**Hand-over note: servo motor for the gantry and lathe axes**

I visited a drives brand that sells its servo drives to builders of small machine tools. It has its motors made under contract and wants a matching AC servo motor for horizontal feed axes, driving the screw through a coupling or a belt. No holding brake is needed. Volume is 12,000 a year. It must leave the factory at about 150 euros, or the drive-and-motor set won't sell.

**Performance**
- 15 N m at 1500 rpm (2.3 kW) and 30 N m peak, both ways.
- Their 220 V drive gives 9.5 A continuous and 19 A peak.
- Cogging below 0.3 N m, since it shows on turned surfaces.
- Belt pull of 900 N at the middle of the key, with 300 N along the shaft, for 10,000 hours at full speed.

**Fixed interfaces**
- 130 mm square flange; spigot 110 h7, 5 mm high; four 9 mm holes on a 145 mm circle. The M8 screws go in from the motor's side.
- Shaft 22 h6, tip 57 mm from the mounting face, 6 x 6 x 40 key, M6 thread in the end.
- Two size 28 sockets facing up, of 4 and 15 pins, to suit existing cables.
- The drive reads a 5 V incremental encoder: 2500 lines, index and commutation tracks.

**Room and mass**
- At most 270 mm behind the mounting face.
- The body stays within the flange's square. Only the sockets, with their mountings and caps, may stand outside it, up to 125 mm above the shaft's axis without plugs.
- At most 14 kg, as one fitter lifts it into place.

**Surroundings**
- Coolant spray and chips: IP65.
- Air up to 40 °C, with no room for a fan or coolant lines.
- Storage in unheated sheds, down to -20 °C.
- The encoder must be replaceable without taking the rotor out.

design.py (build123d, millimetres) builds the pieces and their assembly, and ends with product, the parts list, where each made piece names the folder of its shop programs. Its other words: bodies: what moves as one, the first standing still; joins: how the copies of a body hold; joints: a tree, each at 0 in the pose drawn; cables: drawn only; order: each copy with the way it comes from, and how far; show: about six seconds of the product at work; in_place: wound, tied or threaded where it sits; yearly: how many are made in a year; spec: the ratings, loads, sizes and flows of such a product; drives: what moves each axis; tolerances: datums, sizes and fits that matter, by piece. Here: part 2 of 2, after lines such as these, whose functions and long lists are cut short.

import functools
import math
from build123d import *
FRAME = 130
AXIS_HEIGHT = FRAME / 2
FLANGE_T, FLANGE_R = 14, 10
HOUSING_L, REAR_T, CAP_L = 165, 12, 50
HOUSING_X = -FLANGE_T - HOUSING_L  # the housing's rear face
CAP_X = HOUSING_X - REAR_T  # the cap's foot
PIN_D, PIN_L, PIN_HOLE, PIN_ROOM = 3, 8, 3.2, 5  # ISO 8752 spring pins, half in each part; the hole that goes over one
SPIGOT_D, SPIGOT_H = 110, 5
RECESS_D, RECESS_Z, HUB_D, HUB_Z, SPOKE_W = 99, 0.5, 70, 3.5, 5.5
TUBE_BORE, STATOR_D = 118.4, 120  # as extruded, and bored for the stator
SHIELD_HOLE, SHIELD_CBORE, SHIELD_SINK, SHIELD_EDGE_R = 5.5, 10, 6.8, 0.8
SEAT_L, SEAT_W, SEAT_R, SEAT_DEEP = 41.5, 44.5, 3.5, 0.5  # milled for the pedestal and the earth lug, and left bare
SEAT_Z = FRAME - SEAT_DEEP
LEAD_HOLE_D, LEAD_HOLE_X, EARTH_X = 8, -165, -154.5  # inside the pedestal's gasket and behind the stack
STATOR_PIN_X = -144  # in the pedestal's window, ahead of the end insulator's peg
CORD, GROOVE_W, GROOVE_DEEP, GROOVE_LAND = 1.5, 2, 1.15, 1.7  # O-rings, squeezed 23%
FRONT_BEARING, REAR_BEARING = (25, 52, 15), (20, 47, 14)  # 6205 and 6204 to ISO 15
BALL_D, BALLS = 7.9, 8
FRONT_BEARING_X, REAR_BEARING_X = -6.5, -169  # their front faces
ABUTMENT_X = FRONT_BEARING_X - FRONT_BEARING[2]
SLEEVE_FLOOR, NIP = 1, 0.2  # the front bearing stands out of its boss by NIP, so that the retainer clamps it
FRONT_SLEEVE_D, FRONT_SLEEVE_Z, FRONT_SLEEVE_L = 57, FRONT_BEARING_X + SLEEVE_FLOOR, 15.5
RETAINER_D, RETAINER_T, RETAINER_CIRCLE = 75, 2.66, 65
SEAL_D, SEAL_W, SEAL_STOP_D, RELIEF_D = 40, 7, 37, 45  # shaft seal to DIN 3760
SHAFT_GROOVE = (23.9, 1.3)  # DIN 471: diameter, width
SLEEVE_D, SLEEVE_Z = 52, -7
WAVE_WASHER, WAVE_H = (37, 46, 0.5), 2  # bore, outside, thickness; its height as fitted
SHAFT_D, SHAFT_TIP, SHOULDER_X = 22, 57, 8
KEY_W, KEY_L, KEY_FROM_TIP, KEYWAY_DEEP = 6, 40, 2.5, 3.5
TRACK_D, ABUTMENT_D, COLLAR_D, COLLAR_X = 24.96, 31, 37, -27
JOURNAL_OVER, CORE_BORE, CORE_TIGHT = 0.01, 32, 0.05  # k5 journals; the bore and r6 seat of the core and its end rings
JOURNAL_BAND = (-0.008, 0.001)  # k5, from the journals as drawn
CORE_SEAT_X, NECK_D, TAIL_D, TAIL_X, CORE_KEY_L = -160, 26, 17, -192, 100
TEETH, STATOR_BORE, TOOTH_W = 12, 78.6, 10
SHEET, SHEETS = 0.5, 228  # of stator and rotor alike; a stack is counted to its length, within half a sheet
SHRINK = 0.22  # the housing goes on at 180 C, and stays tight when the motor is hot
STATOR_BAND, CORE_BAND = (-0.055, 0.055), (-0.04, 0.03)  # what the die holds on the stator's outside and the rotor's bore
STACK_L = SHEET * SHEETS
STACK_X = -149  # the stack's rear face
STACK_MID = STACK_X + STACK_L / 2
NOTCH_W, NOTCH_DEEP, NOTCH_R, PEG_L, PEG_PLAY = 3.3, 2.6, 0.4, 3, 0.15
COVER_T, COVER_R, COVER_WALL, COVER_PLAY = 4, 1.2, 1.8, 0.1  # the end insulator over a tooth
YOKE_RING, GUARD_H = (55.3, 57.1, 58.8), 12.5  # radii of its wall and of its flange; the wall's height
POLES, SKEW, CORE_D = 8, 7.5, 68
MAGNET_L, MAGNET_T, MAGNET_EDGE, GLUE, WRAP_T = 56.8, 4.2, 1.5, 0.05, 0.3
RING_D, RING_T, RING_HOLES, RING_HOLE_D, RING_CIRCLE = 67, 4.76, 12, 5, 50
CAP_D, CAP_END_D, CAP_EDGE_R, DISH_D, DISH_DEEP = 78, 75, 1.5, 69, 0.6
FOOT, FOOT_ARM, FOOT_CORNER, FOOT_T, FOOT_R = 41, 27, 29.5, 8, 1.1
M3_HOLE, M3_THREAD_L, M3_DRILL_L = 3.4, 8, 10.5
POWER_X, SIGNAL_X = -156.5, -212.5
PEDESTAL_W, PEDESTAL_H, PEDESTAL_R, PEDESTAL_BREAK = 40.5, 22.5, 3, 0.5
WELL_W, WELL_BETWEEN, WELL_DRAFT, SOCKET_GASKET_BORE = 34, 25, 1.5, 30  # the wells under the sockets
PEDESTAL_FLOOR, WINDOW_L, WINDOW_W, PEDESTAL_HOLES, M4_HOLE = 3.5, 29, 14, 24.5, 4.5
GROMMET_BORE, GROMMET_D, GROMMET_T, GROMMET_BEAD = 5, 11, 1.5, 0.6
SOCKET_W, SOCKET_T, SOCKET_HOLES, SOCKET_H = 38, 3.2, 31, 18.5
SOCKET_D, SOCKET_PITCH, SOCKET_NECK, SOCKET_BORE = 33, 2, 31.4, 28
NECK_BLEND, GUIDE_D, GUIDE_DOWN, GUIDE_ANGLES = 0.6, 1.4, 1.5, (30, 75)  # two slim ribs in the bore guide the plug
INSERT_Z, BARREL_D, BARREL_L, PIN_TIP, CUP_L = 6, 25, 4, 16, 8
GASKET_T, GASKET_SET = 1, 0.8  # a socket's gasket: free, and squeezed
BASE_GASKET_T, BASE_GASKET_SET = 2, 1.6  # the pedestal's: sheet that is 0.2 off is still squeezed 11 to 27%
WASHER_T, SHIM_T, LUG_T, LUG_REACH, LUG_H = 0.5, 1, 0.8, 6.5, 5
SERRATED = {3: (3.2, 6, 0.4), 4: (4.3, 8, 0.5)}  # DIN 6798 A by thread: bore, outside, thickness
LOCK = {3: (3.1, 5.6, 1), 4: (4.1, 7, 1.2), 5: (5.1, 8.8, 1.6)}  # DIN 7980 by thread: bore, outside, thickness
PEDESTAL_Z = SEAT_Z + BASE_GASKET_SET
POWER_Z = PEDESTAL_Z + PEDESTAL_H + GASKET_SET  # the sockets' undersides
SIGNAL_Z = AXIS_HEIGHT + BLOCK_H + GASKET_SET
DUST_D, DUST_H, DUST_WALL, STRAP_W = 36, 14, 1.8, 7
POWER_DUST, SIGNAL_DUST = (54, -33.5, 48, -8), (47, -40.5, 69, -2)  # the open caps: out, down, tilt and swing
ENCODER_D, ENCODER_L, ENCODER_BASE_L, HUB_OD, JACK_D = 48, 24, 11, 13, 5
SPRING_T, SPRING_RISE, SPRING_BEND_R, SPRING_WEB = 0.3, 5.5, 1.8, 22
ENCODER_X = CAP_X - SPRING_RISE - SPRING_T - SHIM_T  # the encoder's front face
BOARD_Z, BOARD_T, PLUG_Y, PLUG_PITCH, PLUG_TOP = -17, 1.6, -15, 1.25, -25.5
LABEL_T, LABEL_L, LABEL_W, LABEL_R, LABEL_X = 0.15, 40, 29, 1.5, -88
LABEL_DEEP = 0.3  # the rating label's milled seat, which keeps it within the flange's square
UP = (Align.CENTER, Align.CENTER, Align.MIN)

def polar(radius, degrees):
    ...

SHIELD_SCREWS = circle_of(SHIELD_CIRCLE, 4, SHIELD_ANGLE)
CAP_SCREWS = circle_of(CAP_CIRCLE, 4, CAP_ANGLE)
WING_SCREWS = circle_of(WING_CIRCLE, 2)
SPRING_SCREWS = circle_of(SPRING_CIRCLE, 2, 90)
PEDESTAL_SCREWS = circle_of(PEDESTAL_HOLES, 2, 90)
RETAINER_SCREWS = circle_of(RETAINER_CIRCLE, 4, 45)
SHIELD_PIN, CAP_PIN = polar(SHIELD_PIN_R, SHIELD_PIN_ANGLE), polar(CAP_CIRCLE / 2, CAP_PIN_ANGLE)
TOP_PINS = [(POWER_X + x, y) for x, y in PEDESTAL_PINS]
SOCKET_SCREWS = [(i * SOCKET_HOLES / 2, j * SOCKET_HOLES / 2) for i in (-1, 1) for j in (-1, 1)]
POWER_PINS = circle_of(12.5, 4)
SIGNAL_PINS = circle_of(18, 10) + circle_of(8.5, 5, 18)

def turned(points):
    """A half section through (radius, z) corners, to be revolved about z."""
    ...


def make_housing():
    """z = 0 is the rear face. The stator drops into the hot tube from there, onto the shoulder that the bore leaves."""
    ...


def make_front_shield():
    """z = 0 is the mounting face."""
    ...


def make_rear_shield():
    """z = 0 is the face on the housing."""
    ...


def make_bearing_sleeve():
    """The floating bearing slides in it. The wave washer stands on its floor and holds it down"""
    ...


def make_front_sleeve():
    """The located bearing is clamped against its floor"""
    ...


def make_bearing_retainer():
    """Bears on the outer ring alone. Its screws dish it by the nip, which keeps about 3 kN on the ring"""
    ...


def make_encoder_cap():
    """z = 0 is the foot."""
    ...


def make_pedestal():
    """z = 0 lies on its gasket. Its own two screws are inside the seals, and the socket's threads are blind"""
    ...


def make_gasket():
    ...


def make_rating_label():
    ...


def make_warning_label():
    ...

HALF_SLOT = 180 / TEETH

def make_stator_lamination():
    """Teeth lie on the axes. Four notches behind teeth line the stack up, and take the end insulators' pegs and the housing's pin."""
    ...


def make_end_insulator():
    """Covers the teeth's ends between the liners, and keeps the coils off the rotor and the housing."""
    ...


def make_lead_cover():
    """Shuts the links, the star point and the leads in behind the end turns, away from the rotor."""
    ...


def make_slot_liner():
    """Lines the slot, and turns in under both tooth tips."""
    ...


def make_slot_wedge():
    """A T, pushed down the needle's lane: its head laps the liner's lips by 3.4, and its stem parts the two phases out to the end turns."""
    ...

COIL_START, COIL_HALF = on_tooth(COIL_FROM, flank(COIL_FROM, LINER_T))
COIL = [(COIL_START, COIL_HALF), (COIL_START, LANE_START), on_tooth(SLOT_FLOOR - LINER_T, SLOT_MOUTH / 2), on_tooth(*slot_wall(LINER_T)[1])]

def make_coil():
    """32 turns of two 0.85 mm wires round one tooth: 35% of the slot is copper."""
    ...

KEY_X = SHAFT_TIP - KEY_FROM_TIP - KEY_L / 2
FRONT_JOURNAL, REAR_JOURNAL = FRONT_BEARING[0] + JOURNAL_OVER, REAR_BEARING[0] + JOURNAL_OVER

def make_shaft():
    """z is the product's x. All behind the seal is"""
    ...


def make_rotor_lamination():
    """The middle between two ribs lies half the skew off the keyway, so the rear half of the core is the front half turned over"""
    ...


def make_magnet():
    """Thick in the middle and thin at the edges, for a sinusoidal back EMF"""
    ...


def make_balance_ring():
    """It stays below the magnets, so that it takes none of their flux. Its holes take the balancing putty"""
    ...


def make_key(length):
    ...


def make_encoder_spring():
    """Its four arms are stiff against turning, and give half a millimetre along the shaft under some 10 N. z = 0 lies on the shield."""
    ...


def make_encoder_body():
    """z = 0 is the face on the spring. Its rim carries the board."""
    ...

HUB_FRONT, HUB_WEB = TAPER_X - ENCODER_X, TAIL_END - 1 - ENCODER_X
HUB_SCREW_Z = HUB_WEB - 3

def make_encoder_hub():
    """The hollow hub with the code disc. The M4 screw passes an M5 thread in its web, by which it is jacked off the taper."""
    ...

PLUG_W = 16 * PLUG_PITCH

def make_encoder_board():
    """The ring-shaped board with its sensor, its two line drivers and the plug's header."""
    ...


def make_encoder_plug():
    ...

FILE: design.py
def make_encoder_cover():
    r = ENCODER_D / 2
    with BuildPart() as cover:
        revolve(turned([(r - 1, -4), (r, -4), (r, -ENCODER_L, 1), (4.5, -ENCODER_L), (4.5, 1 - ENCODER_L), (r - 1, 1 - ENCODER_L)]), Axis.Z)
        with Locations((0, PLUG_Y, -ENCODER_L)):
            Box(PLUG_W + 3, 6, 4, mode=Mode.SUBTRACT)
    return cover.part


# ======================================================================== Sockets and standard parts


@functools.cache
def socket_shell():
    """z = 0 is the flange's underside. Shell and insulating insert are one solid, and the thread is drawn as rings"""
    r, top, start = SOCKET_D / 2, SOCKET_T + SOCKET_H, SOCKET_T + 5
    with BuildPart() as shell:
        with BuildSketch():
            RectangleRounded(SOCKET_W, SOCKET_W, PEDESTAL_R)
            with Locations(SOCKET_SCREWS):
                Circle(M3_HOLE / 2 - 0.1, mode=Mode.SUBTRACT)
        extrude(amount=SOCKET_T)
        chamfer(shell.faces().sort_by(Axis.Z)[-1].outer_wire().edges(), 0.3)
        crests = [(r + dr, start + k * SOCKET_PITCH + dz) for k in range(6) for dr, dz in ((-1, 0.3), (0, 1), (0, 1.3), (-1, 2))]
        revolve(turned([(0, -BARREL_L), (BARREL_D / 2, -BARREL_L), (BARREL_D / 2, 1), (r, 1), (r, SOCKET_T),
                        (SOCKET_NECK / 2, SOCKET_T, NECK_BLEND), (SOCKET_NECK / 2, start - 0.3),
                        *crests, (r - 0.3, top - 0.9), (r - 1, top), (SOCKET_BORE / 2 + 0.3, top), (SOCKET_BORE / 2, top - 0.3),
                        (SOCKET_BORE / 2, INSERT_Z), (0, INSERT_Z)]), Axis.Z)
        with BuildPart(mode=Mode.PRIVATE) as guide:
            revolve(turned([(0, INSERT_Z), (GUIDE_D / 2, INSERT_Z), (GUIDE_D / 2, top - GUIDE_DOWN, 0.45 * GUIDE_D),
                            (0, top - GUIDE_DOWN)]), Axis.Z)
        with Locations([Rot(0, 0, angle) * Pos(SOCKET_BORE / 2, 0) for angle in GUIDE_ANGLES]):
            add(guide.part)
        with Locations((-SOCKET_BORE / 2, 0, INSERT_Z)):
            Box(2.4, 2.4, top - INSERT_Z - 1.5, align=UP)  # the key that clocks the plug
    return shell.part


def make_socket(pins, d):
    with BuildPart() as socket:
        add(socket_shell())
        with Locations(pins):
            Hole(d / 2)
    return socket.part


def make_pin(d):
    with BuildPart() as pin:
        revolve(turned([(0, -CUP_L), (d / 2, -CUP_L), (d / 2, PIN_TIP, 0.45 * d), (0, PIN_TIP)]), Axis.Z)
    return pin.part


def make_dust_cap(out, down, tilt, swing):
    """Hangs open on its tether, which is one piece with the socket's gasket. Shut, it is stretched over the thread."""
    r, place = DUST_D / 2, Pos(0, out, down) * Rot(-tilt, 0, 0)
    root = (place * Pos(0, 1 - r, GASKET_T / 2)).position
    with BuildPart() as cap:
        with BuildSketch():
            RectangleRounded(SOCKET_W, SOCKET_W, PEDESTAL_R)
            Circle(SOCKET_GASKET_BORE / 2, mode=Mode.SUBTRACT)
            with Locations(SOCKET_SCREWS):
                Circle(M3_HOLE / 2, mode=Mode.SUBTRACT)
        extrude(amount=GASKET_T)
        with BuildSketch(Plane.YZ.rotated((0, 0, swing))):
            with BuildLine():
                bend = Line((SOCKET_W / 2 - 1, GASKET_T / 2), (SOCKET_W / 2 + 3, GASKET_T / 2))
                Spline(bend @ 1, (root.Y, root.Z), tangents=((1, 0), polar(1, -tilt)), tangent_scalars=(0.8, 0.6))
            trace(line_width=GASKET_T)
        extrude(amount=STRAP_W / 2, both=True)
        with BuildPart(mode=Mode.PRIVATE) as cup:
            revolve(turned([(0, 0), (r - 3.5, 0), (r - 3.5, 0.4), (r - 1, 0.4), (r - 1, 0), (r + 1, 0),  # the top and its groove
                            (r + 1, DUST_WALL), (r, DUST_WALL), (r, DUST_H), (r - DUST_WALL, DUST_H), (r - DUST_WALL, DUST_WALL),
                            (0, DUST_WALL)]), Axis.Z)
            with Locations((0, r + 1.5)):
                Cylinder(4.5, DUST_WALL, align=UP)  # the tab to lift it by
        add(Rot(0, 0, swing) * place * cup.part)
    return cap.part


def make_grommet():
    """z = 0 lies on the pedestal's seat. The three leads fill its bore."""
    bore, neck, wall = GROMMET_BORE / 2, LEAD_HOLE_D / 2, (FRAME - STATOR_D) / 2 - SEAT_DEEP + 0.3
    with BuildPart() as grommet:
        revolve(turned([(bore, GROMMET_T, 0.6), (GROMMET_D / 2, GROMMET_T, 0.6), (GROMMET_D / 2, 0), (neck, 0), (neck, -wall),
                        (neck + GROMMET_BEAD, -wall), (neck - 0.3, -wall - GROMMET_T), (bore, -wall - GROMMET_T, 0.6)]), Axis.Z)
    return grommet.part


def make_earth_lug():
    with BuildPart() as lug:
        with BuildSketch():
            Circle(4)
            with Locations((4, 0)):
                Rectangle(6, 3.6)
            Circle(2.15, mode=Mode.SUBTRACT)
        extrude(amount=LUG_T)
        with Locations((LUG_REACH, 0)):
            Cylinder(1.8, LUG_H, align=UP)  # the crimped barrel, bent up
    return lug.part


def make_ring(bore, outside, width):
    """Lock washers too are drawn as plain rings, as flat as they lie under a tight screw"""
    with BuildPart() as ring:
        Cylinder(outside / 2, width, align=UP)
        Hole(bore / 2)
    return ring.part


def make_inner_ring(bore, outside, width):
    pitch = (bore + outside) / 4
    with BuildPart() as ring:
        revolve(turned([(bore / 2 + 0.6, 0), (pitch - 2.4, 0), (pitch - 2.4, width), (bore / 2 + 0.6, width), (bore / 2, width - 0.6),
                        (bore / 2, 0.6)]), Axis.Z)
        with Locations((0, 0, width / 2)):
            with PolarLocations(pitch, BALLS, 180 / BALLS):
                Sphere(BALL_D / 2)
    return ring.part


def make_outer_ring(bore, outside, width):
    """With its raceway and both seals."""
    r, pitch = outside / 2, (bore + outside) / 4
    half = [(r, 0.6), (r - 0.6, 0), (pitch + 3.2, 0), (pitch + 3.2, 0.4), (pitch - 2.3, 0.4), (pitch - 2.3, 1.4), (pitch + 2.4, 1.4)]
    with BuildPart() as ring:
        revolve(turned(half + [(radius, width - z) for radius, z in half[::-1]]), Axis.Z)
        with Locations((0, 0, width / 2)):
            Torus(pitch, BALL_D / 2 + 0.03, mode=Mode.SUBTRACT)
    return ring.part


def make_retaining_ring(groove_d, thick, back):
    """An open ring, widest opposite its two eyes."""
    r = groove_d / 2
    with BuildPart() as ring:
        with BuildSketch():
            with Locations((0, -back / 5)):
                Circle(r + back * 0.8)
            with Locations([polar(r + back * 0.7, 90 + side * math.degrees(back * 1.1 / r)) for side in (1, -1)]):
                Circle(back * 0.68)
                Circle(1, mode=Mode.SUBTRACT)
            Circle(r, mode=Mode.SUBTRACT)
            with Locations((0, r)):
                Rectangle(back * 0.7, 4 * back, mode=Mode.SUBTRACT)
        extrude(amount=thick)
    return ring.part


def make_spring_pin():
    """As it sits in its hole, with the slit shut; z = 0 is its middle."""
    r, end = PIN_D / 2, PIN_L / 2
    with BuildPart() as pin:
        revolve(turned([(r - 0.6, -end), (r - 0.2, -end), (r, 0.6 - end), (r, end - 0.6), (r - 0.2, end), (r - 0.6, end)]), Axis.Z)
    return pin.part


def make_wave_washer():
    """Three waves, drawn 0.15 into the faces that they press on."""
    inner, outer, half = (size / 2 for size in WAVE_WASHER)
    rise, steps = WAVE_H / 2 - half + 0.15, 24
    with BuildPart() as washer:
        sections = []
        for k in range(steps + 1):
            z = WAVE_H / 2 + rise * math.cos(2 * math.pi * 3 * k / steps)
            section = turned([(inner, z - half), (outer, z - half), (outer, z + half), (inner, z + half)])
            sections.append(Rot(0, 0, 358 * k / steps) * section)
        loft(sections)
    return washer.part


def make_shaft_seal():
    """z = 0 is its open side, toward the bearing. Jacket and lips are drawn at their free sizes."""
    r, lip = SEAL_D / 2 + 0.1, TRACK_D / 2 - 0.3
    with BuildPart() as seal:
        revolve(turned([(r, 0), (r, SEAL_W, 0.5), (lip + 0.8, SEAL_W), (lip, SEAL_W - 0.6), (lip + 1.2, SEAL_W - 2), (lip, 2.2),
                        (lip + 1, 1), (lip + 2.8, 1), (lip + 2.8, SEAL_W - 1.8), (r - 1.8, SEAL_W - 1.8), (r - 1.8, 0)]), Axis.Z)
    return seal.part


def make_o_ring(bore):
    with BuildPart() as ring:
        Torus((bore + CORD) / 2, CORD / 2)
    return ring.part


def make_cap_screw(d, length, head, key):
    with BuildPart() as screw:
        revolve(turned([(0, -length), (0.38 * d, -length), (d / 2, 0.12 * d - length), (d / 2, 0), (head / 2, 0), (head / 2, 0.9 * d),
                        (0.45 * head, d), (0, d)]), Axis.Z)
        with BuildSketch(Plane.XY.offset(d)):
            RegularPolygon(key / 2, 6, major_radius=False)
        extrude(amount=-0.55 * d, mode=Mode.SUBTRACT)
    return screw.part


def make_pan_screw(d, length, head, high):
    with BuildPart() as screw:
        revolve(turned([(0, -length), (0.38 * d, -length), (d / 2, 0.12 * d - length), (d / 2, 0), (head / 2, 0),
                        (head / 2, high, 0.5 * high), (0, high)]), Axis.Z)
        with BuildSketch(Plane.XY.offset(high)):
            Rectangle(d, d / 4)
            Rectangle(d / 4, d)
        extrude(amount=-0.55 * high, mode=Mode.SUBTRACT)
    return screw.part


# ======================================================================== Assembly


def at(x, turn=0):
    """On the shaft's axis at x, with z toward the shaft's tip."""
    return Pos(x, 0, AXIS_HEIGHT) * Plane.YZ.location * Rot(0, 0, turn)


def behind(x, spot=(0, 0)):
    """The same, turned over about the upright, so that z points to the rear."""
    return at(x) * Pos(*spot) * Rot(0, 180, 0)


TOOTH_ANGLES = [360 * k / TEETH for k in range(TEETH)]
CORE_SEATS = [(at if k < SHEETS / 2 else behind)(STACK_X + STACK_L - (k + 0.5) * SHEET) for k in range(SHEETS)]
TILES = [(x, 360 * k / POLES + skew / 2) for x, skew in ((STACK_MID + GLUE, SKEW), (STACK_MID - MAGNET_L, -SKEW)) for k in range(POLES)]
POWER, SIGNAL = Pos(POWER_X, 0, POWER_Z), Pos(SIGNAL_X, 0, SIGNAL_Z)
EARTH = Pos(EARTH_X, 0, SEAT_Z + SERRATED[4][2])  # the lug's underside
POWER_SEATS = [POWER * Pos(x, y, SOCKET_T + SERRATED[3][2]) for x, y in SOCKET_SCREWS]
SIGNAL_SEATS = [SIGNAL * Pos(x, y, SOCKET_T) for x, y in SOCKET_SCREWS]
CAP_SEATS = [behind(CAP_X - FOOT_T, spot) for spot in CAP_SCREWS]
SPRING_SEATS = [at(CAP_X - SPRING_RISE) * Pos(*spot) for spot in SPRING_SCREWS] + [behind(CAP_X - SPRING_T, spot) for spot in WING_SCREWS]
SEATS = POWER_SEATS + SIGNAL_SEATS + CAP_SEATS + SPRING_SEATS
M4_SEATS = [behind(ENCODER_X + HUB_SCREW_Z)] + [Pos(POWER_X + x, y, PEDESTAL_Z + PEDESTAL_FLOOR) for x, y in PEDESTAL_SCREWS]
RETAINER_SEATS = [behind(ABUTMENT_X - RETAINER_T, spot) for spot in RETAINER_SCREWS]
PIN_SEATS = [at(-FLANGE_T) * Pos(*SHIELD_PIN), at(HOUSING_X) * Pos(*SHIELD_PIN), *[Pos(x, y, SEAT_Z) for x, y in TOP_PINS],
             Pos(STATOR_PIN_X, 0, AXIS_HEIGHT + STATOR_D / 2 - NOTCH_DEEP + PIN_L / 2), at(CAP_X) * Pos(*CAP_PIN)]
M5_SEATS = [at(-SHIELD_SINK) * Pos(*spot) for spot in SHIELD_SCREWS] + [behind(CAP_X + SHIELD_SINK, spot) for spot in SHIELD_SCREWS]
HEAD = {3: Pos(0, 0, WASHER_T + LOCK[3][2]), 4: Pos(0, 0, LOCK[4][2]), 5: Pos(0, 0, LOCK[5][2])}
O_RING = GROOVE_LAND + GROOVE_W / 2
UNDER = Pos(0, 0, -(GASKET_T + GASKET_SET) / 2)  # a gasket, squeezed alike from both sides

if __name__ == "__main__":
    stator_sheet, rotor_sheet, magnet, coil = make_stator_lamination(), make_rotor_lamination(), make_magnet(), make_coil()
    insulator, liner, wedge, balance_ring = make_end_insulator(), make_slot_liner(), make_slot_wedge(), make_balance_ring()
    shield_o_ring, power_pin, signal_pin = make_o_ring(118), make_pin(3), make_pin(1.5)
    washer, shim, lock = make_ring(3.2, 7, WASHER_T), make_ring(3, 6, SHIM_T), {d: make_ring(*sizes) for d, sizes in LOCK.items()}
    m3 = {length: make_pan_screw(3, length, 5.6, 2.4) for length in (8, 10, 12, 16)}
    m4, m5 = make_cap_screw(4, 12, 7, 3), make_cap_screw(5, 16, 8.5, 4)
    spring_pin, bond_washer = make_spring_pin(), make_ring(*SERRATED[3])
    assembly = Compound(children=[
        at(HOUSING_X) * make_housing(),  # Housing-1
        at(0) * make_front_shield(),  # Front shield-1
        at(HOUSING_X) * make_rear_shield(),  # Rear shield-1
        at(HOUSING_X + SLEEVE_Z) * make_bearing_sleeve(),  # Bearing sleeve-1
        behind(FRONT_SLEEVE_Z) * make_front_sleeve(),  # Front sleeve-1
        at(ABUTMENT_X - RETAINER_T) * make_bearing_retainer(),  # Bearing retainer-1
        at(CAP_X) * make_encoder_cap(),  # Encoder cap-1
        Pos(POWER_X, 0, PEDESTAL_Z) * make_pedestal(),  # Pedestal-1
        *[seat * spring_pin for seat in PIN_SEATS],  # Spring pin
        *[at(STACK_X + k * SHEET) * stator_sheet for k in range(SHEETS)],  # Stator lamination
        at(STACK_X + STACK_L) * insulator,  # End insulator-1
        behind(STACK_X) * insulator,  # End insulator-2
        *[at(STACK_MID, a + HALF_SLOT) * liner for a in TOOTH_ANGLES],  # Slot liner
        *[at(STACK_MID, a + HALF_SLOT) * wedge for a in TOOTH_ANGLES],  # Slot wedge
        *[at(STACK_MID, a) * coil for a in TOOTH_ANGLES],  # Coil
        behind(STACK_X - GUARD_H) * make_lead_cover(),  # Lead cover-1
        at(0) * make_shaft(),  # Shaft-1
        Pos(KEY_X, 0, AXIS_HEIGHT + SHAFT_D / 2 - KEYWAY_DEEP) * make_key(KEY_L),  # Output key-1
        Pos(STACK_MID, 0, AXIS_HEIGHT + CORE_BORE / 2 - KEYWAY_DEEP) * make_key(CORE_KEY_L),  # Core key-1
        *[seat * rotor_sheet for seat in CORE_SEATS],  # Rotor lamination
        *[at(x, angle) * magnet for x, angle in TILES],  # Magnet
        at(STACK_X) * make_ring(CORE_D + 2 * MAGNET_T, CORE_D + 2 * (MAGNET_T + WRAP_T), STACK_L),  # Rotor wrap-1
        *[at(x) * balance_ring for x in (STACK_X + STACK_L, STACK_X - RING_T)],  # Balance ring
        at(ABUTMENT_X) * make_inner_ring(*FRONT_BEARING),  # Front bearing inner ring-1
        at(ABUTMENT_X) * make_outer_ring(*FRONT_BEARING),  # Front bearing outer ring-1
        at(REAR_BEARING_X - REAR_BEARING[2]) * make_inner_ring(*REAR_BEARING),  # Rear bearing inner ring-1
        at(REAR_BEARING_X - REAR_BEARING[2]) * make_outer_ring(*REAR_BEARING),  # Rear bearing outer ring-1
        at(FRONT_BEARING_X) * make_retaining_ring(SHAFT_GROOVE[0], 1.2, 3),  # Shaft circlip-1
        at(HOUSING_X + SLEEVE_Z + SLEEVE_FLOOR) * make_wave_washer(),  # Wave washer-1
        at(HUB_Z - SEAL_W) * make_shaft_seal(),  # Shaft seal-1
        *[at(x) * shield_o_ring for x in (-FLANGE_T - O_RING, HOUSING_X + O_RING)],  # Shield O-ring
        at(CAP_X - O_RING) * make_o_ring(69),  # Cap O-ring-1
        *[seat * lock[5] for seat in M5_SEATS],  # M5 lock washer
        *[seat * HEAD[5] * m5 for seat in M5_SEATS],  # Shield screw
        behind(CAP_X) * make_encoder_spring(),  # Encoder spring-1
        *[at(ENCODER_X) * Pos(*spot) * shim for spot in SPRING_SCREWS],  # Encoder shim
        at(ENCODER_X) * make_encoder_body(),  # Encoder body-1
        at(ENCODER_X) * make_encoder_hub(),  # Encoder hub-1
        at(ENCODER_X) * make_encoder_board(),  # Encoder board-1
        at(ENCODER_X) * make_encoder_cover(),  # Encoder cover-1
        at(ENCODER_X + PLUG_TOP) * Pos(0, PLUG_Y) * make_encoder_plug(),  # Encoder plug-1
        *[seat * lock[4] for seat in M4_SEATS],  # M4 lock washer
        M4_SEATS[0] * HEAD[4] * m4,  # Hub screw-1
        *[seat * HEAD[4] * m4 for seat in M4_SEATS[1:]],  # Pedestal screw
        Pos(LEAD_HOLE_X, 0, SEAT_Z) * make_grommet(),  # Grommet-1
        Pos(POWER_X, 0, PEDESTAL_Z - (BASE_GASKET_T + BASE_GASKET_SET) / 2) * make_gasket(),  # Gasket-1
        POWER * make_socket(POWER_PINS, 3),  # Power socket-1
        *[POWER * Pos(*spot) * power_pin for spot in POWER_PINS],  # Power pin
        SIGNAL * make_socket(SIGNAL_PINS, 1.5),  # Encoder socket-1
        *[SIGNAL * Pos(*spot) * signal_pin for spot in SIGNAL_PINS],  # Signal pin
        POWER * UNDER * make_dust_cap(*POWER_DUST),  # Power dust cap-1
        SIGNAL * UNDER * make_dust_cap(*SIGNAL_DUST),  # Encoder dust cap-1
        *[seat * Pos(0, 0, -SERRATED[3][2]) * bond_washer for seat in POWER_SEATS],  # Bond washer
        *[seat * washer for seat in SEATS],  # Washer
        *[seat * Pos(0, 0, WASHER_T) * lock[3] for seat in SEATS],  # Lock washer
        *[seat * HEAD[3] * m3[12] for seat in POWER_SEATS + SIGNAL_SEATS],  # Socket screw
        *[seat * HEAD[3] * m3[16] for seat in CAP_SEATS],  # Cap screw
        *[seat * HEAD[3] * m3[8] for seat in SPRING_SEATS],  # Spring screw
        *[seat * lock[3] for seat in RETAINER_SEATS],  # Lock washer
        *[seat * Pos(0, 0, LOCK[3][2]) * m3[10] for seat in RETAINER_SEATS],  # Retainer screw
        Pos(EARTH_X, 0, SEAT_Z) * make_ring(*SERRATED[4]),  # Earth washer-1
        EARTH * make_earth_lug(),  # Earth lug-1
        EARTH * Pos(0, 0, LUG_T) * lock[4],  # M4 lock washer-4
        EARTH * Pos(0, 0, LUG_T) * HEAD[4] * make_pan_screw(4, 8, 8, 3.1),  # Earth screw-1
        Pos(LABEL_X, 0, FRAME - LABEL_DEEP) * make_rating_label(),  # Rating label-1
        behind(CAP_X - CAP_L + DISH_DEEP) * make_warning_label(),  # Warning label-1
    ])


def copies(name, count):
    return [f"{name}-{k + 1}" for k in range(count)]


def made(name, material, finish, **more):
    return name, {"folder": name.lower().replace(" ", "_"), "material": material, "finish": finish, **more}


def bought(name, what, **more):
    return name, {"bought": what, **more}


def thread(d, pitch, start, end):
    return {"male": False, "d": d, "pitch": pitch, "from": list(start), "to": list(end)}


BLACK = "#1d1d1f paint"
ENCODER = "incremental encoder 48 mm, 2500 lines with UVW tracks, 5 V 0.2 A, hollow shaft 9 mm taper 1:10, back-off thread M5"
BEARING_6205, BEARING_6204 = "deep groove ball bearing 6205-2RS C3, 25x52x15", "deep groove ball bearing 6204-2RS C3, 20x47x14"
DUST_CAP = "dust cap with tether and flange gasket for a size 28 socket, HNBR"
POWER_SOCKET, SIGNAL_SOCKET = "socket YD28J4Z, 4 pins, 500 V 25 A, IP65", "socket YD28J15Z, 15 pins, 250 V 5 A, IP65"

# Both stacks are non-oriented silicon steel to EN 10106, insulated on both sides by its bonding varnish
# The shields' solid rims are too thick for pressure die casting, so they are poured in steel dies
PIECES = dict([
    made("Housing", "aluminium 6063-T6", BLACK),
    made("Front shield", "aluminium A356", BLACK),
    made("Rear shield", "aluminium A356", BLACK),
    made("Encoder cap", "aluminium A380", BLACK),
    made("Pedestal", "aluminium A380", BLACK),
    made("Bearing sleeve", "steel C45", "steel"),
    made("Front sleeve", "steel C45", "steel"),
    made("Bearing retainer", "structural steel S355", "zinc steel"),
    made("Shaft", "steel C45", "steel"),
    made("Stator lamination", "electrical steel M400-50A", "steel"),
    made("Rotor lamination", "electrical steel M400-50A", "steel"),
    made("Balance ring", "mild steel S235", "steel"),
    made("End insulator", "PBT-GF30 V0", "#e6dfc8 plastic"),
    made("Lead cover", "PBT-GF30 V0", "#e6dfc8 plastic"),
    made("Slot liner", "PET", "#f0ead6 plastic"),
    made("Slot wedge", "PET", "#f0ead6 plastic"),
    made("Encoder spring", "stainless spring steel 301", "stainless steel"),
    made("Gasket", "rubber HNBR", "black rubber"),
    made("Rating label", "PET", "white plastic"),
    made("Warning label", "PET", "#f1e27c plastic"),
    bought("Coil", "enamelled copper winding wire 2 x 0.85 mm grade 2, 32 turns of the motor's stator, 220 V 9.5 A", material="copper",
           finish="copper", grams=93),
    bought("Magnet", "NdFeB N38SH magnet tile 25.4 x 4.2 x 56.8, nickel plated", material="NdFeB", finish="nickel", grams=36.5),
    bought("Rotor wrap", "glass-fibre banding tape 0.3 mm with epoxy", material="glass fibre", finish="#b9c79a plastic", grams=15),
    bought("Output key", "parallel key DIN 6885 A 6x6x40", material="steel C45", finish="steel", grams=11),
    bought("Core key", "parallel key DIN 6885 A 6x6x100", material="steel C45", finish="steel", grams=28),
    bought("Front bearing inner ring", BEARING_6205, material="bearing steel 100Cr6", finish="steel", grams=52),
    bought("Front bearing outer ring", BEARING_6205, material="bearing steel 100Cr6", finish="steel", grams=77),
    bought("Rear bearing inner ring", BEARING_6204, material="bearing steel 100Cr6", finish="steel", grams=42),
    bought("Rear bearing outer ring", BEARING_6204, material="bearing steel 100Cr6", finish="steel", grams=64),
    bought("Shaft circlip", "circlip DIN 471 25x1.2", material="spring steel", finish="blackened steel", grams=2, flexible=True),
    bought("Spring pin", "spring pin ISO 8752 3x8", material="spring steel", finish="blackened steel", grams=0.3),
    bought("Wave washer", "wave spring washer 37x46x0.5 for bearing 6204, 3.5 free, 100 N", material="spring steel",
           finish="blackened steel", grams=2, flexible=True),
    bought("Shaft seal", "radial shaft seal DIN 3760 AS 25x40x7 HNBR", material="rubber HNBR", finish="black rubber", grams=8),
    bought("Shield O-ring", "ORING 118x1.5", material="rubber HNBR"),
    bought("Cap O-ring", "ORING 69x1.5", material="rubber HNBR"),
    bought("Encoder body", ENCODER, material="aluminium", finish="aluminium", grams=55,
           threads=[thread(3, 0.5, (x, y, 0), (x, y, -7)) for x, y in SPRING_SCREWS]),
    bought("Encoder hub", ENCODER, material="stainless steel 304", finish="stainless steel", grams=20,
           threads=[thread(JACK_D, 0.8, (0, 0, HUB_SCREW_Z), (0, 0, HUB_WEB))]),
    bought("Encoder board", ENCODER, material="FR4", finish="#1f6b3a plastic", grams=7),
    bought("Encoder cover", ENCODER, material="PBT-GF30", finish="black plastic", grams=7),
    bought("Encoder plug", "keyed crimp plug, 15 ways at 1.25 mm, 1 A", material="PA6", finish="white plastic", grams=1),
    bought("Power socket", POWER_SOCKET, material="aluminium", finish=BLACK, grams=38),
    bought("Power pin", POWER_SOCKET, material="brass", finish="silver", grams=1.4),
    bought("Encoder socket", SIGNAL_SOCKET, material="aluminium", finish=BLACK, grams=38),
    bought("Signal pin", SIGNAL_SOCKET, material="brass", finish="silver", grams=0.4),
    bought("Power dust cap", DUST_CAP, material="rubber HNBR", finish="black rubber", grams=6),
    bought("Encoder dust cap", DUST_CAP, material="rubber HNBR", finish="black rubber", grams=6),
    bought("Grommet", "open grommet for an 8 mm hole in a 4.5 mm wall, bore 5", material="rubber NBR", finish="black rubber", grams=0.4),
    bought("Earth lug", "ring terminal M4 for 1.5 mm2, earth", material="copper", finish="tin", grams=0.7),

    bought("Earth washer", "serrated lock washer DIN 6798 A M4", material="spring steel", finish="zinc steel", grams=0.2),
    bought("Bond washer", "serrated lock washer DIN 6798 A M3", material="spring steel", finish="zinc steel", grams=0.06),
    bought("Earth screw", "ISO7045 M4x8"),
    bought("Retainer screw", "ISO7045 M3x10"),
    bought("Shield screw", "ISO4762 M5x16", finish="zinc steel"),
    bought("Hub screw", "ISO4762 M4x12"),
    bought("Spring screw", "ISO7045 M3x8"),
    bought("Pedestal screw", "ISO4762 M4x12"),
    bought("Socket screw", "ISO7045 M3x12", finish="zinc steel"),
    bought("Cap screw", "ISO7045 M3x16", finish="zinc steel"),
    bought("Washer", "ISO7089 M3", finish="zinc steel"),
    bought("Lock washer", "spring lock washer DIN 7980 M3", material="spring steel", finish="zinc steel", grams=0.1),
    bought("M4 lock washer", "spring lock washer DIN 7980 M4", material="spring steel", finish="zinc steel", grams=0.2),
    bought("M5 lock washer", "spring lock washer DIN 7980 M5", material="spring steel", finish="zinc steel", grams=0.4),
    bought("Encoder shim", "shim ring DIN 988 3x6x1", material="spring steel", finish="steel", grams=0.2),
])

STATOR_STACK, ROTOR_STACK = copies("Stator lamination", SHEETS), copies("Rotor lamination", SHEETS)
COILS, LINERS, WEDGES = copies("Coil", TEETH), copies("Slot liner", TEETH), copies("Slot wedge", TEETH)
MAGNETS, RINGS, PINS = copies("Magnet", 2 * POLES), copies("Balance ring", 2), copies("Spring pin", len(PIN_SEATS))
WASHERS, LOCKS = copies("Washer", len(SEATS)), copies("Lock washer", len(SEATS + RETAINER_SEATS))
M4_LOCKS, M5_LOCKS = copies("M4 lock washer", 4), copies("M5 lock washer", len(M5_SEATS))
M3_SCREWS = copies("Socket screw", 8) + copies("Cap screw", 4) + copies("Spring screw", 4)  # in the order of SEATS
SHIELD_BOLTS = copies("Shield screw", len(M5_SEATS))
FRONT, REAR, TOP, BELOW = [1, 0, 0], [-1, 0, 0], [0, 0, 1], [0, 0, -1]


def put(names, way=None, travel=0):
    step = {"put": [names] if isinstance(names, str) else names}
    return {**step, "from": way, "travel": travel} if way else step


def screwed(first, count, way, travel):
    """Washers, lock washers and M3 screws on so many of the seats."""
    return [put(names[first:first + count], way, travel) for names in (WASHERS, LOCKS, M3_SCREWS)]


def around(radius, angle, x):
    y, z = polar(radius, angle)
    return [x, y, AXIS_HEIGHT + z]


def cable(d, finish, *points):
    return {"d": d, "finish": finish, "through": [["frame", list(p), list(way)] for p, way in points]}


# Each phase keeps to a circle of its own behind the end turns: its radius, its first coil and its sleeve
PHASES = ((50, 60, "red plastic"), (47, 90, "yellow plastic"), (44, 120, "blue plastic"))
LINK_X, STAR_X, TAIL_ANGLE = -163.5, -167, 5
LEAD_D, CUP_Z = 2.2, POWER_Z - CUP_L
LOOPS = ((15, 141.2), (11, 148), (14, 146), (12, 144.5))  # the leads' slack lies in the pedestal: radius and height, by pin


def coil_end(radius, angle, way):
    """Where a wire leaves a coil's rear end turns."""
    (r0, y0), (r1, y1) = COIL[1:3]
    return around(radius, angle, STACK_X - COVER_T + COIL_HALF - y0 - (y1 - y0) * (radius - r0) / (r1 - r0)), way


def running(radius, angle, x, way=1):
    return around(radius, angle, x), (0, *polar(way, angle + 90))


def link(radius, start, finish):
    """A sleeved wire from one coil to the next of its phase, a quarter turn on."""
    first, last = start + TAIL_ANGLE, start + 90 - TAIL_ANGLE
    bow = [running(radius, angle, LINK_X) for angle in (first + 10, (first + last) / 2, last - 10)]
    return cable(1.6, finish, coil_end(radius, first, REAR), *bow, coil_end(radius, last, FRONT))


def star_link(one, other):
    """Joins the last coils of two phases."""
    first, last = one[1] + 270 + TAIL_ANGLE + 1, other[1] + 270 + TAIL_ANGLE - 1
    top = running((one[0] + other[0]) / 2, (first + last) / 2, STAR_X)
    return cable(1.6, "white plastic", coil_end(one[0], first, REAR), top, coil_end(other[0], last, FRONT))


def in_well(radius, z, angle, rise=0, outward=0):
    """A point of a lead that runs round inside the pedestal."""
    (x, y), (dx, dy) = polar(1, angle), polar(1, angle + 90)
    return (POWER_X + radius * x, radius * y, z), (dx + outward * x, dy + outward * y, rise)


def on_cup(pin, angle):
    return in_well(math.hypot(*POWER_PINS[-pin]), CUP_Z, angle, 0.4, -0.3)


def phase_lead(pin, radius, start, finish):
    """Taut from its coil, inside the lead cover, to the grommet; then once round the pedestal, so that the socket lifts for soldering."""
    side, end = 2 - pin, 720 - 90 * pin
    x, y = LEAD_HOLE_X + (0.7 if side else -1.3), 1.15 * side
    inside = running(radius - 1, 90 - 16 * side, STAR_X, side) if side else (around(radius + 1, 89, LEAD_HOLE_X), (-1, -0.2, 0.8))
    grommet = [((x, y, z), TOP) for z in (AXIS_HEIGHT + YOKE_RING[1], SEAT_Z + GROMMET_T)]
    loop = [in_well(*LOOPS[pin], angle) for angle in range(220 + 10 * pin, end - 60, 50)]
    return cable(LEAD_D, finish, coil_end(radius, start - TAIL_ANGLE, REAR), inside, *grommet, *loop, on_cup(pin, end))


def earth_lead():
    """From the lug, round under the phase leads and up to its pin, with slack enough to be soldered with them."""
    lug = tuple((EARTH * Pos(LUG_REACH, 0, LUG_H)).position)
    loop = [in_well(*LOOPS[0], angle) for angle in range(70, 250, 55)]
    return cable(LEAD_D, "#8fbf2a plastic", (lug, (0, 0.5, 0.9)), *loop, on_cup(0, 360))


# Green is kept for the earth lead
CORE_COLOURS = ("#9a9a9a", "#c62828", "#1d1d1f", "#1e5fbf", "#7fb2e5", "#123a75", "#7b3fa0", "#c9a0dc", "#7a1f2b", "#7a4a21", "#c8a27a",
                "#f4f4f4", "#e07b22", "#555555", "#e58fb1")


def signal_core(k):
    """From its way in the encoder's plug to its pin, folded once behind the encoder: the cap comes off far enough to pull the plug."""
    x, y = sorted(SIGNAL_PINS, key=lambda p: (round(p[1], 3), p[0]))[k]
    across, back = (k - 7) * PLUG_PITCH, ENCODER_X + PLUG_TOP
    fold = ((0, PLUG_Y, REAR), (4, PLUG_Y - 6, BELOW), (8, PLUG_Y - 12, REAR), (12, PLUG_Y - 6, TOP), (12, 12, TOP), (4, 27, (0.7, 0, 0.7)))
    return cable(0.9, f"{CORE_COLOURS[k]} plastic", *[((back - out, across, AXIS_HEIGHT + up), way) for out, up, way in fold],
                 ((SIGNAL_X + x, y, SIGNAL_Z - CUP_L), TOP))


product = {
    "name": "AC servo motor",
    "yearly": 12000,
    "pieces": PIECES,
    "bodies": {
        "frame": ["Housing-1"],
        "rotor": ["Shaft-1", "Output key-1", "Core key-1", *ROTOR_STACK, *MAGNETS, "Rotor wrap-1", *RINGS,
                  "Front bearing inner ring-1", "Rear bearing inner ring-1", "Shaft circlip-1", "Encoder hub-1", "M4 lock washer-1",
                  "Hub screw-1"],
    },
    "joins": [
        *[[a, b, "glue"] for stack in (STATOR_STACK, ROTOR_STACK) for a, b in zip(stack, stack[1:])],
        # The housing is shrunk on: the fit carries the stator's torque and its heat. A pin in the top notch clocks and secures it
        *[["Housing-1", sheet, "press"] for sheet in STATOR_STACK],
        ["End insulator-1", STATOR_STACK[-1], "glue"], ["End insulator-2", STATOR_STACK[0], "glue"],
        ["Lead cover-1", "End insulator-2", "glue"],
        *[[name, "End insulator-1", "glue"] for name in COILS],
        *[[name, part, "glue"] for parts in (COILS, WEDGES) for name, part in zip(LINERS, parts)],
        # Core and end rings are pressed on at 180 C; the rear ring goes up to the stack, whatever its length. The key sets the skew
        *[[part, "Shaft-1", "press"] for part in ROTOR_STACK + RINGS],
        *[[tile, ROTOR_STACK[SHEETS // 4 * (1 if k < POLES else 3)], "glue"] for k, tile in enumerate(MAGNETS)],
        *[["Rotor wrap-1", tile, "glue"] for tile in MAGNETS],
        # The keys are tapped into P9 keyways, which are drawn at the keys' width
        ["Output key-1", "Shaft-1", "press"], ["Core key-1", "Shaft-1", "press"],
        ["Front bearing inner ring-1", "Shaft-1", "press"], ["Rear bearing inner ring-1", "Shaft-1", "press"],
        ["Front sleeve-1", "Front shield-1", "press"], ["Shaft seal-1", "Front shield-1", "press"],
        ["Bearing sleeve-1", "Rear shield-1", "press"],
        *[[pin, "Housing-1", "press"] for pin in PINS[:-1]], [PINS[-1], "Rear shield-1", "press"],
        ["Shaft circlip-1", "Shaft-1", "snap"],
        ["Grommet-1", "Housing-1", "snap"],
        # The plug holds by its contacts and a friction lock, and is pulled by hand
        ["Encoder plug-1", "Encoder board-1", "press"],
        ["Rating label-1", "Housing-1", "glue"], ["Warning label-1", "Encoder cap-1", "glue"],
    ],
    "joints": [{"name": "shaft", "type": "hinge", "on": "frame", "moves": "rotor", "at": [0, 0, AXIS_HEIGHT], "axis": FRONT}],
    # About 111 V per 1000 rpm; with the magnets at 100 C, 16 N m at the rated 9.5 A and 31.5 N m at 19 A, before losses; 1500 rpm.
    "drives": [{"joint": "shaft", "by": ["Coil-1", "Magnet-1"], "rated": 15, "peak": 30, "speed": 9000, "brake": False}],
    # Phases U, V, W: from the separate servo drive, 220 V, 9.5 A rated and 19 A peak, through power pins 2, 3 and 4 (25 A) and
    #   1.5 mm2 leads to the first coil of each phase; four coils in series, and the last three joined in star.
    # Earth: power pin 1, through a 1.5 mm2 lead to the lug, which its own screw clamps on a serrated washer on the housing's milled,
    #   unpainted seat. The pedestal's bare land is screwed to the same seat, and the power socket's shell is bonded to the pedestal
    #   by a serrated washer under each screw. Shields and cap are bonded by their turned, unpainted joint faces.
    # Encoder: 5 V, 0.2 A from the drive, through signal pins 2 and 3; shield on pin 1; A, B, Z, U, V, W and their
    #   complements on pins 4 to 15, to the drive's line receivers. The pairs are twisted in a screen, and drawn side by side
    # There is no brake, fan or temperature sensor. Fuses and the trips for overcurrent and overload are the drive's;
    #   the stop button is the machine's, and cuts the drive.
    "cables": [
        *[phase_lead(k + 1, *phase) for k, phase in enumerate(PHASES)],
        earth_lead(),
        *[link(radius, start + 90 * k, finish) for radius, start, finish in PHASES for k in range(3)],
        *[star_link(*pair) for pair in zip(PHASES, PHASES[1:])],
        *[signal_core(k) for k in range(len(SIGNAL_PINS))],
    ],
    "order": [
        {"group": "stator", "steps": [
            put(STATOR_STACK[0]), *[put(sheet, FRONT, 3) for sheet in STATOR_STACK[1:]],
            put("End insulator-1", FRONT, 20), put("End insulator-2", REAR, 20), put(LINERS, FRONT, 135),
            {"put": COILS, "in_place": "wound"}, put(WEDGES, FRONT, 140), put("Lead cover-1", REAR, 15)]},
        {"group": "core", "steps": [put(ROTOR_STACK[0]), *[put(sheet, REAR, 3) for sheet in ROTOR_STACK[1:]]]},
        {"group": "front end", "steps": [
            put("Front shield-1"), put("Front sleeve-1", REAR, 25),
            put(["Front bearing inner ring-1", "Front bearing outer ring-1"], REAR, 25), put("Bearing retainer-1", REAR, 15),
            put(LOCKS[len(SEATS):], REAR, 15), put(copies("Retainer screw", 4), REAR, 20), put("Shield O-ring-1", REAR, 20)]},
        {"group": "rotor", "steps": [
            put("Shaft-1"), put("Balance ring-1", REAR, 185), put("Core key-1", TOP, 20), put("@core", REAR, 185),
            put("Balance ring-2", REAR, 75),
            *[put(tile, [0, *polar(1, angle)], 10) for tile, (_, angle) in zip(MAGNETS, TILES)],
            {"put": ["Rotor wrap-1"], "in_place": "wound"},
            # A sleeve on its bearing's inner ring presses the front end on, while a tube anvil backs the bare rear journal's shoulder
            put("@front end", FRONT, 95), put("Shaft circlip-1", FRONT, 75),
            # The rear bearing is pressed by its inner ring too, with the shaft's tip on the anvil and the front shield hanging free
            put(["Rear bearing inner ring-1", "Rear bearing outer ring-1"], REAR, 50)]},
        {"group": "rear end", "steps": [
            put("Rear shield-1"), put("Bearing sleeve-1", FRONT, 25), put("Wave washer-1", FRONT, 25), put("Shield O-ring-2", FRONT, 20),
            put("Cap O-ring-1", REAR, 15), put(PINS[-1], REAR, 15)]},
        {"group": "encoder", "steps": [
            put(["Encoder body-1", "Encoder hub-1", "Encoder board-1", "Encoder cover-1"]), put(copies("Encoder shim", 2), FRONT, 15),
            put("Encoder spring-1", FRONT, 15), *screwed(12, 2, FRONT, 15)]},
        # The encoder's socket comes from the bench with its cores soldered and its plug crimped on; the plug drops through the well.
        # The sockets' screws are tightened to 0.4 N m, which squeezes their gaskets by a fifth
        {"group": "cap", "steps": [
            put("Encoder cap-1"), put("Encoder dust cap-1", TOP, 100), put(["Encoder socket-1", *copies("Signal pin", 15)], TOP, 20),
            *screwed(4, 4, TOP, 35)]},
        # The stator's pin is driven down to the notch's floor while the housing is still hot, and clocks the leads to their hole
        put("Housing-1"), put("@stator", REAR, 170), put(PINS[4], TOP, 15),
        put(PINS[0], FRONT, 15), put(PINS[1], REAR, 15), put(PINS[2:4], TOP, 15),
        # The power side is wired while both ends are open, so that the leads are seen to lie taut in their cover
        put("Grommet-1", TOP, 15), put("Earth washer-1", TOP, 15), put("Earth lug-1", TOP, 15), put(M4_LOCKS[3], TOP, 15),
        put("Earth screw-1", TOP, 15), put("Gasket-1", TOP, 15), put("Pedestal-1", TOP, 15), put(M4_LOCKS[1:3], TOP, 30),
        put(copies("Pedestal screw", 2), TOP, 40),
        put("Power dust cap-1", TOP, 70), put(["Power socket-1", *copies("Power pin", 4)], TOP, 20),
        put(copies("Bond washer", 4), TOP, 35), *screwed(0, 4, TOP, 35),
        # A fixture guides the rotor against the magnets' pull, until the front shield sits in its register and over its pin
        put("@rotor", FRONT, 210), put(M5_LOCKS[:4], FRONT, 35), put(SHIELD_BOLTS[:4], FRONT, 35),
        put("@rear end", REAR, 50), put(M5_LOCKS[4:], REAR, 35), put(SHIELD_BOLTS[4:], REAR, 35), put("Shaft seal-1", FRONT, 70),
        put("@encoder", REAR, 25), put(M4_LOCKS[0], REAR, 30), put("Hub screw-1", REAR, 30), *screwed(14, 2, REAR, 40),
        put("Encoder plug-1", REAR, 15), put("@cap", REAR, 45), *screwed(8, 4, REAR, 60),
        put("Output key-1", TOP, 15), put("Rating label-1", TOP, 10), put("Warning label-1", REAR, 10),
    ],
    "show": [{"move": {"shaft": 180}, "seconds": 1}, {"move": {"shaft": 0}, "seconds": 1},
             {"move": {"shaft": 1440}, "seconds": 4, "steady": True}],
    "tolerances": {
        "Front shield": {"features": [{"at": [0, -SPIGOT_D / 2, SPIGOT_H / 2], "size": "h7"}]},
        "Shaft": {"features": [
            {"at": [0, -SHAFT_D / 2, KEY_X], "size": "h6"},
            {"at": [0, -FRONT_JOURNAL / 2, FRONT_BEARING_X - FRONT_BEARING[2] / 2], "size": list(JOURNAL_BAND)},
            {"at": [0, -REAR_JOURNAL / 2, REAR_BEARING_X - REAR_BEARING[2] / 2], "size": list(JOURNAL_BAND)}]},
        "Stator lamination": {"features": [{"at": [*polar((STATOR_D + SHRINK) / 2, 45), SHEET / 2], "size": list(STATOR_BAND)}]},
        "Rotor lamination": {"features": [{"at": [0, -CORE_BORE / 2, 0], "size": list(CORE_BAND)}]},
        "Balance ring": {"features": [{"at": [0, -CORE_BORE / 2, RING_T / 2], "size": "H7"}]},
    },
    "spec": {
        "size": [298, None, None], "grams": 12600, "volts": 220, "watts": 2300, "ip": 65,
        "mates": [["Front shield-1", "PCD 145"], ["Shaft-1", "M6"]],
        "loads": [{"joint": "shaft", "newton_metres": 30},
                  {"on": "Shaft-1", "newtons": 900, "way": BELOW, "at": [KEY_X, 0, AXIS_HEIGHT]}],
    },
}
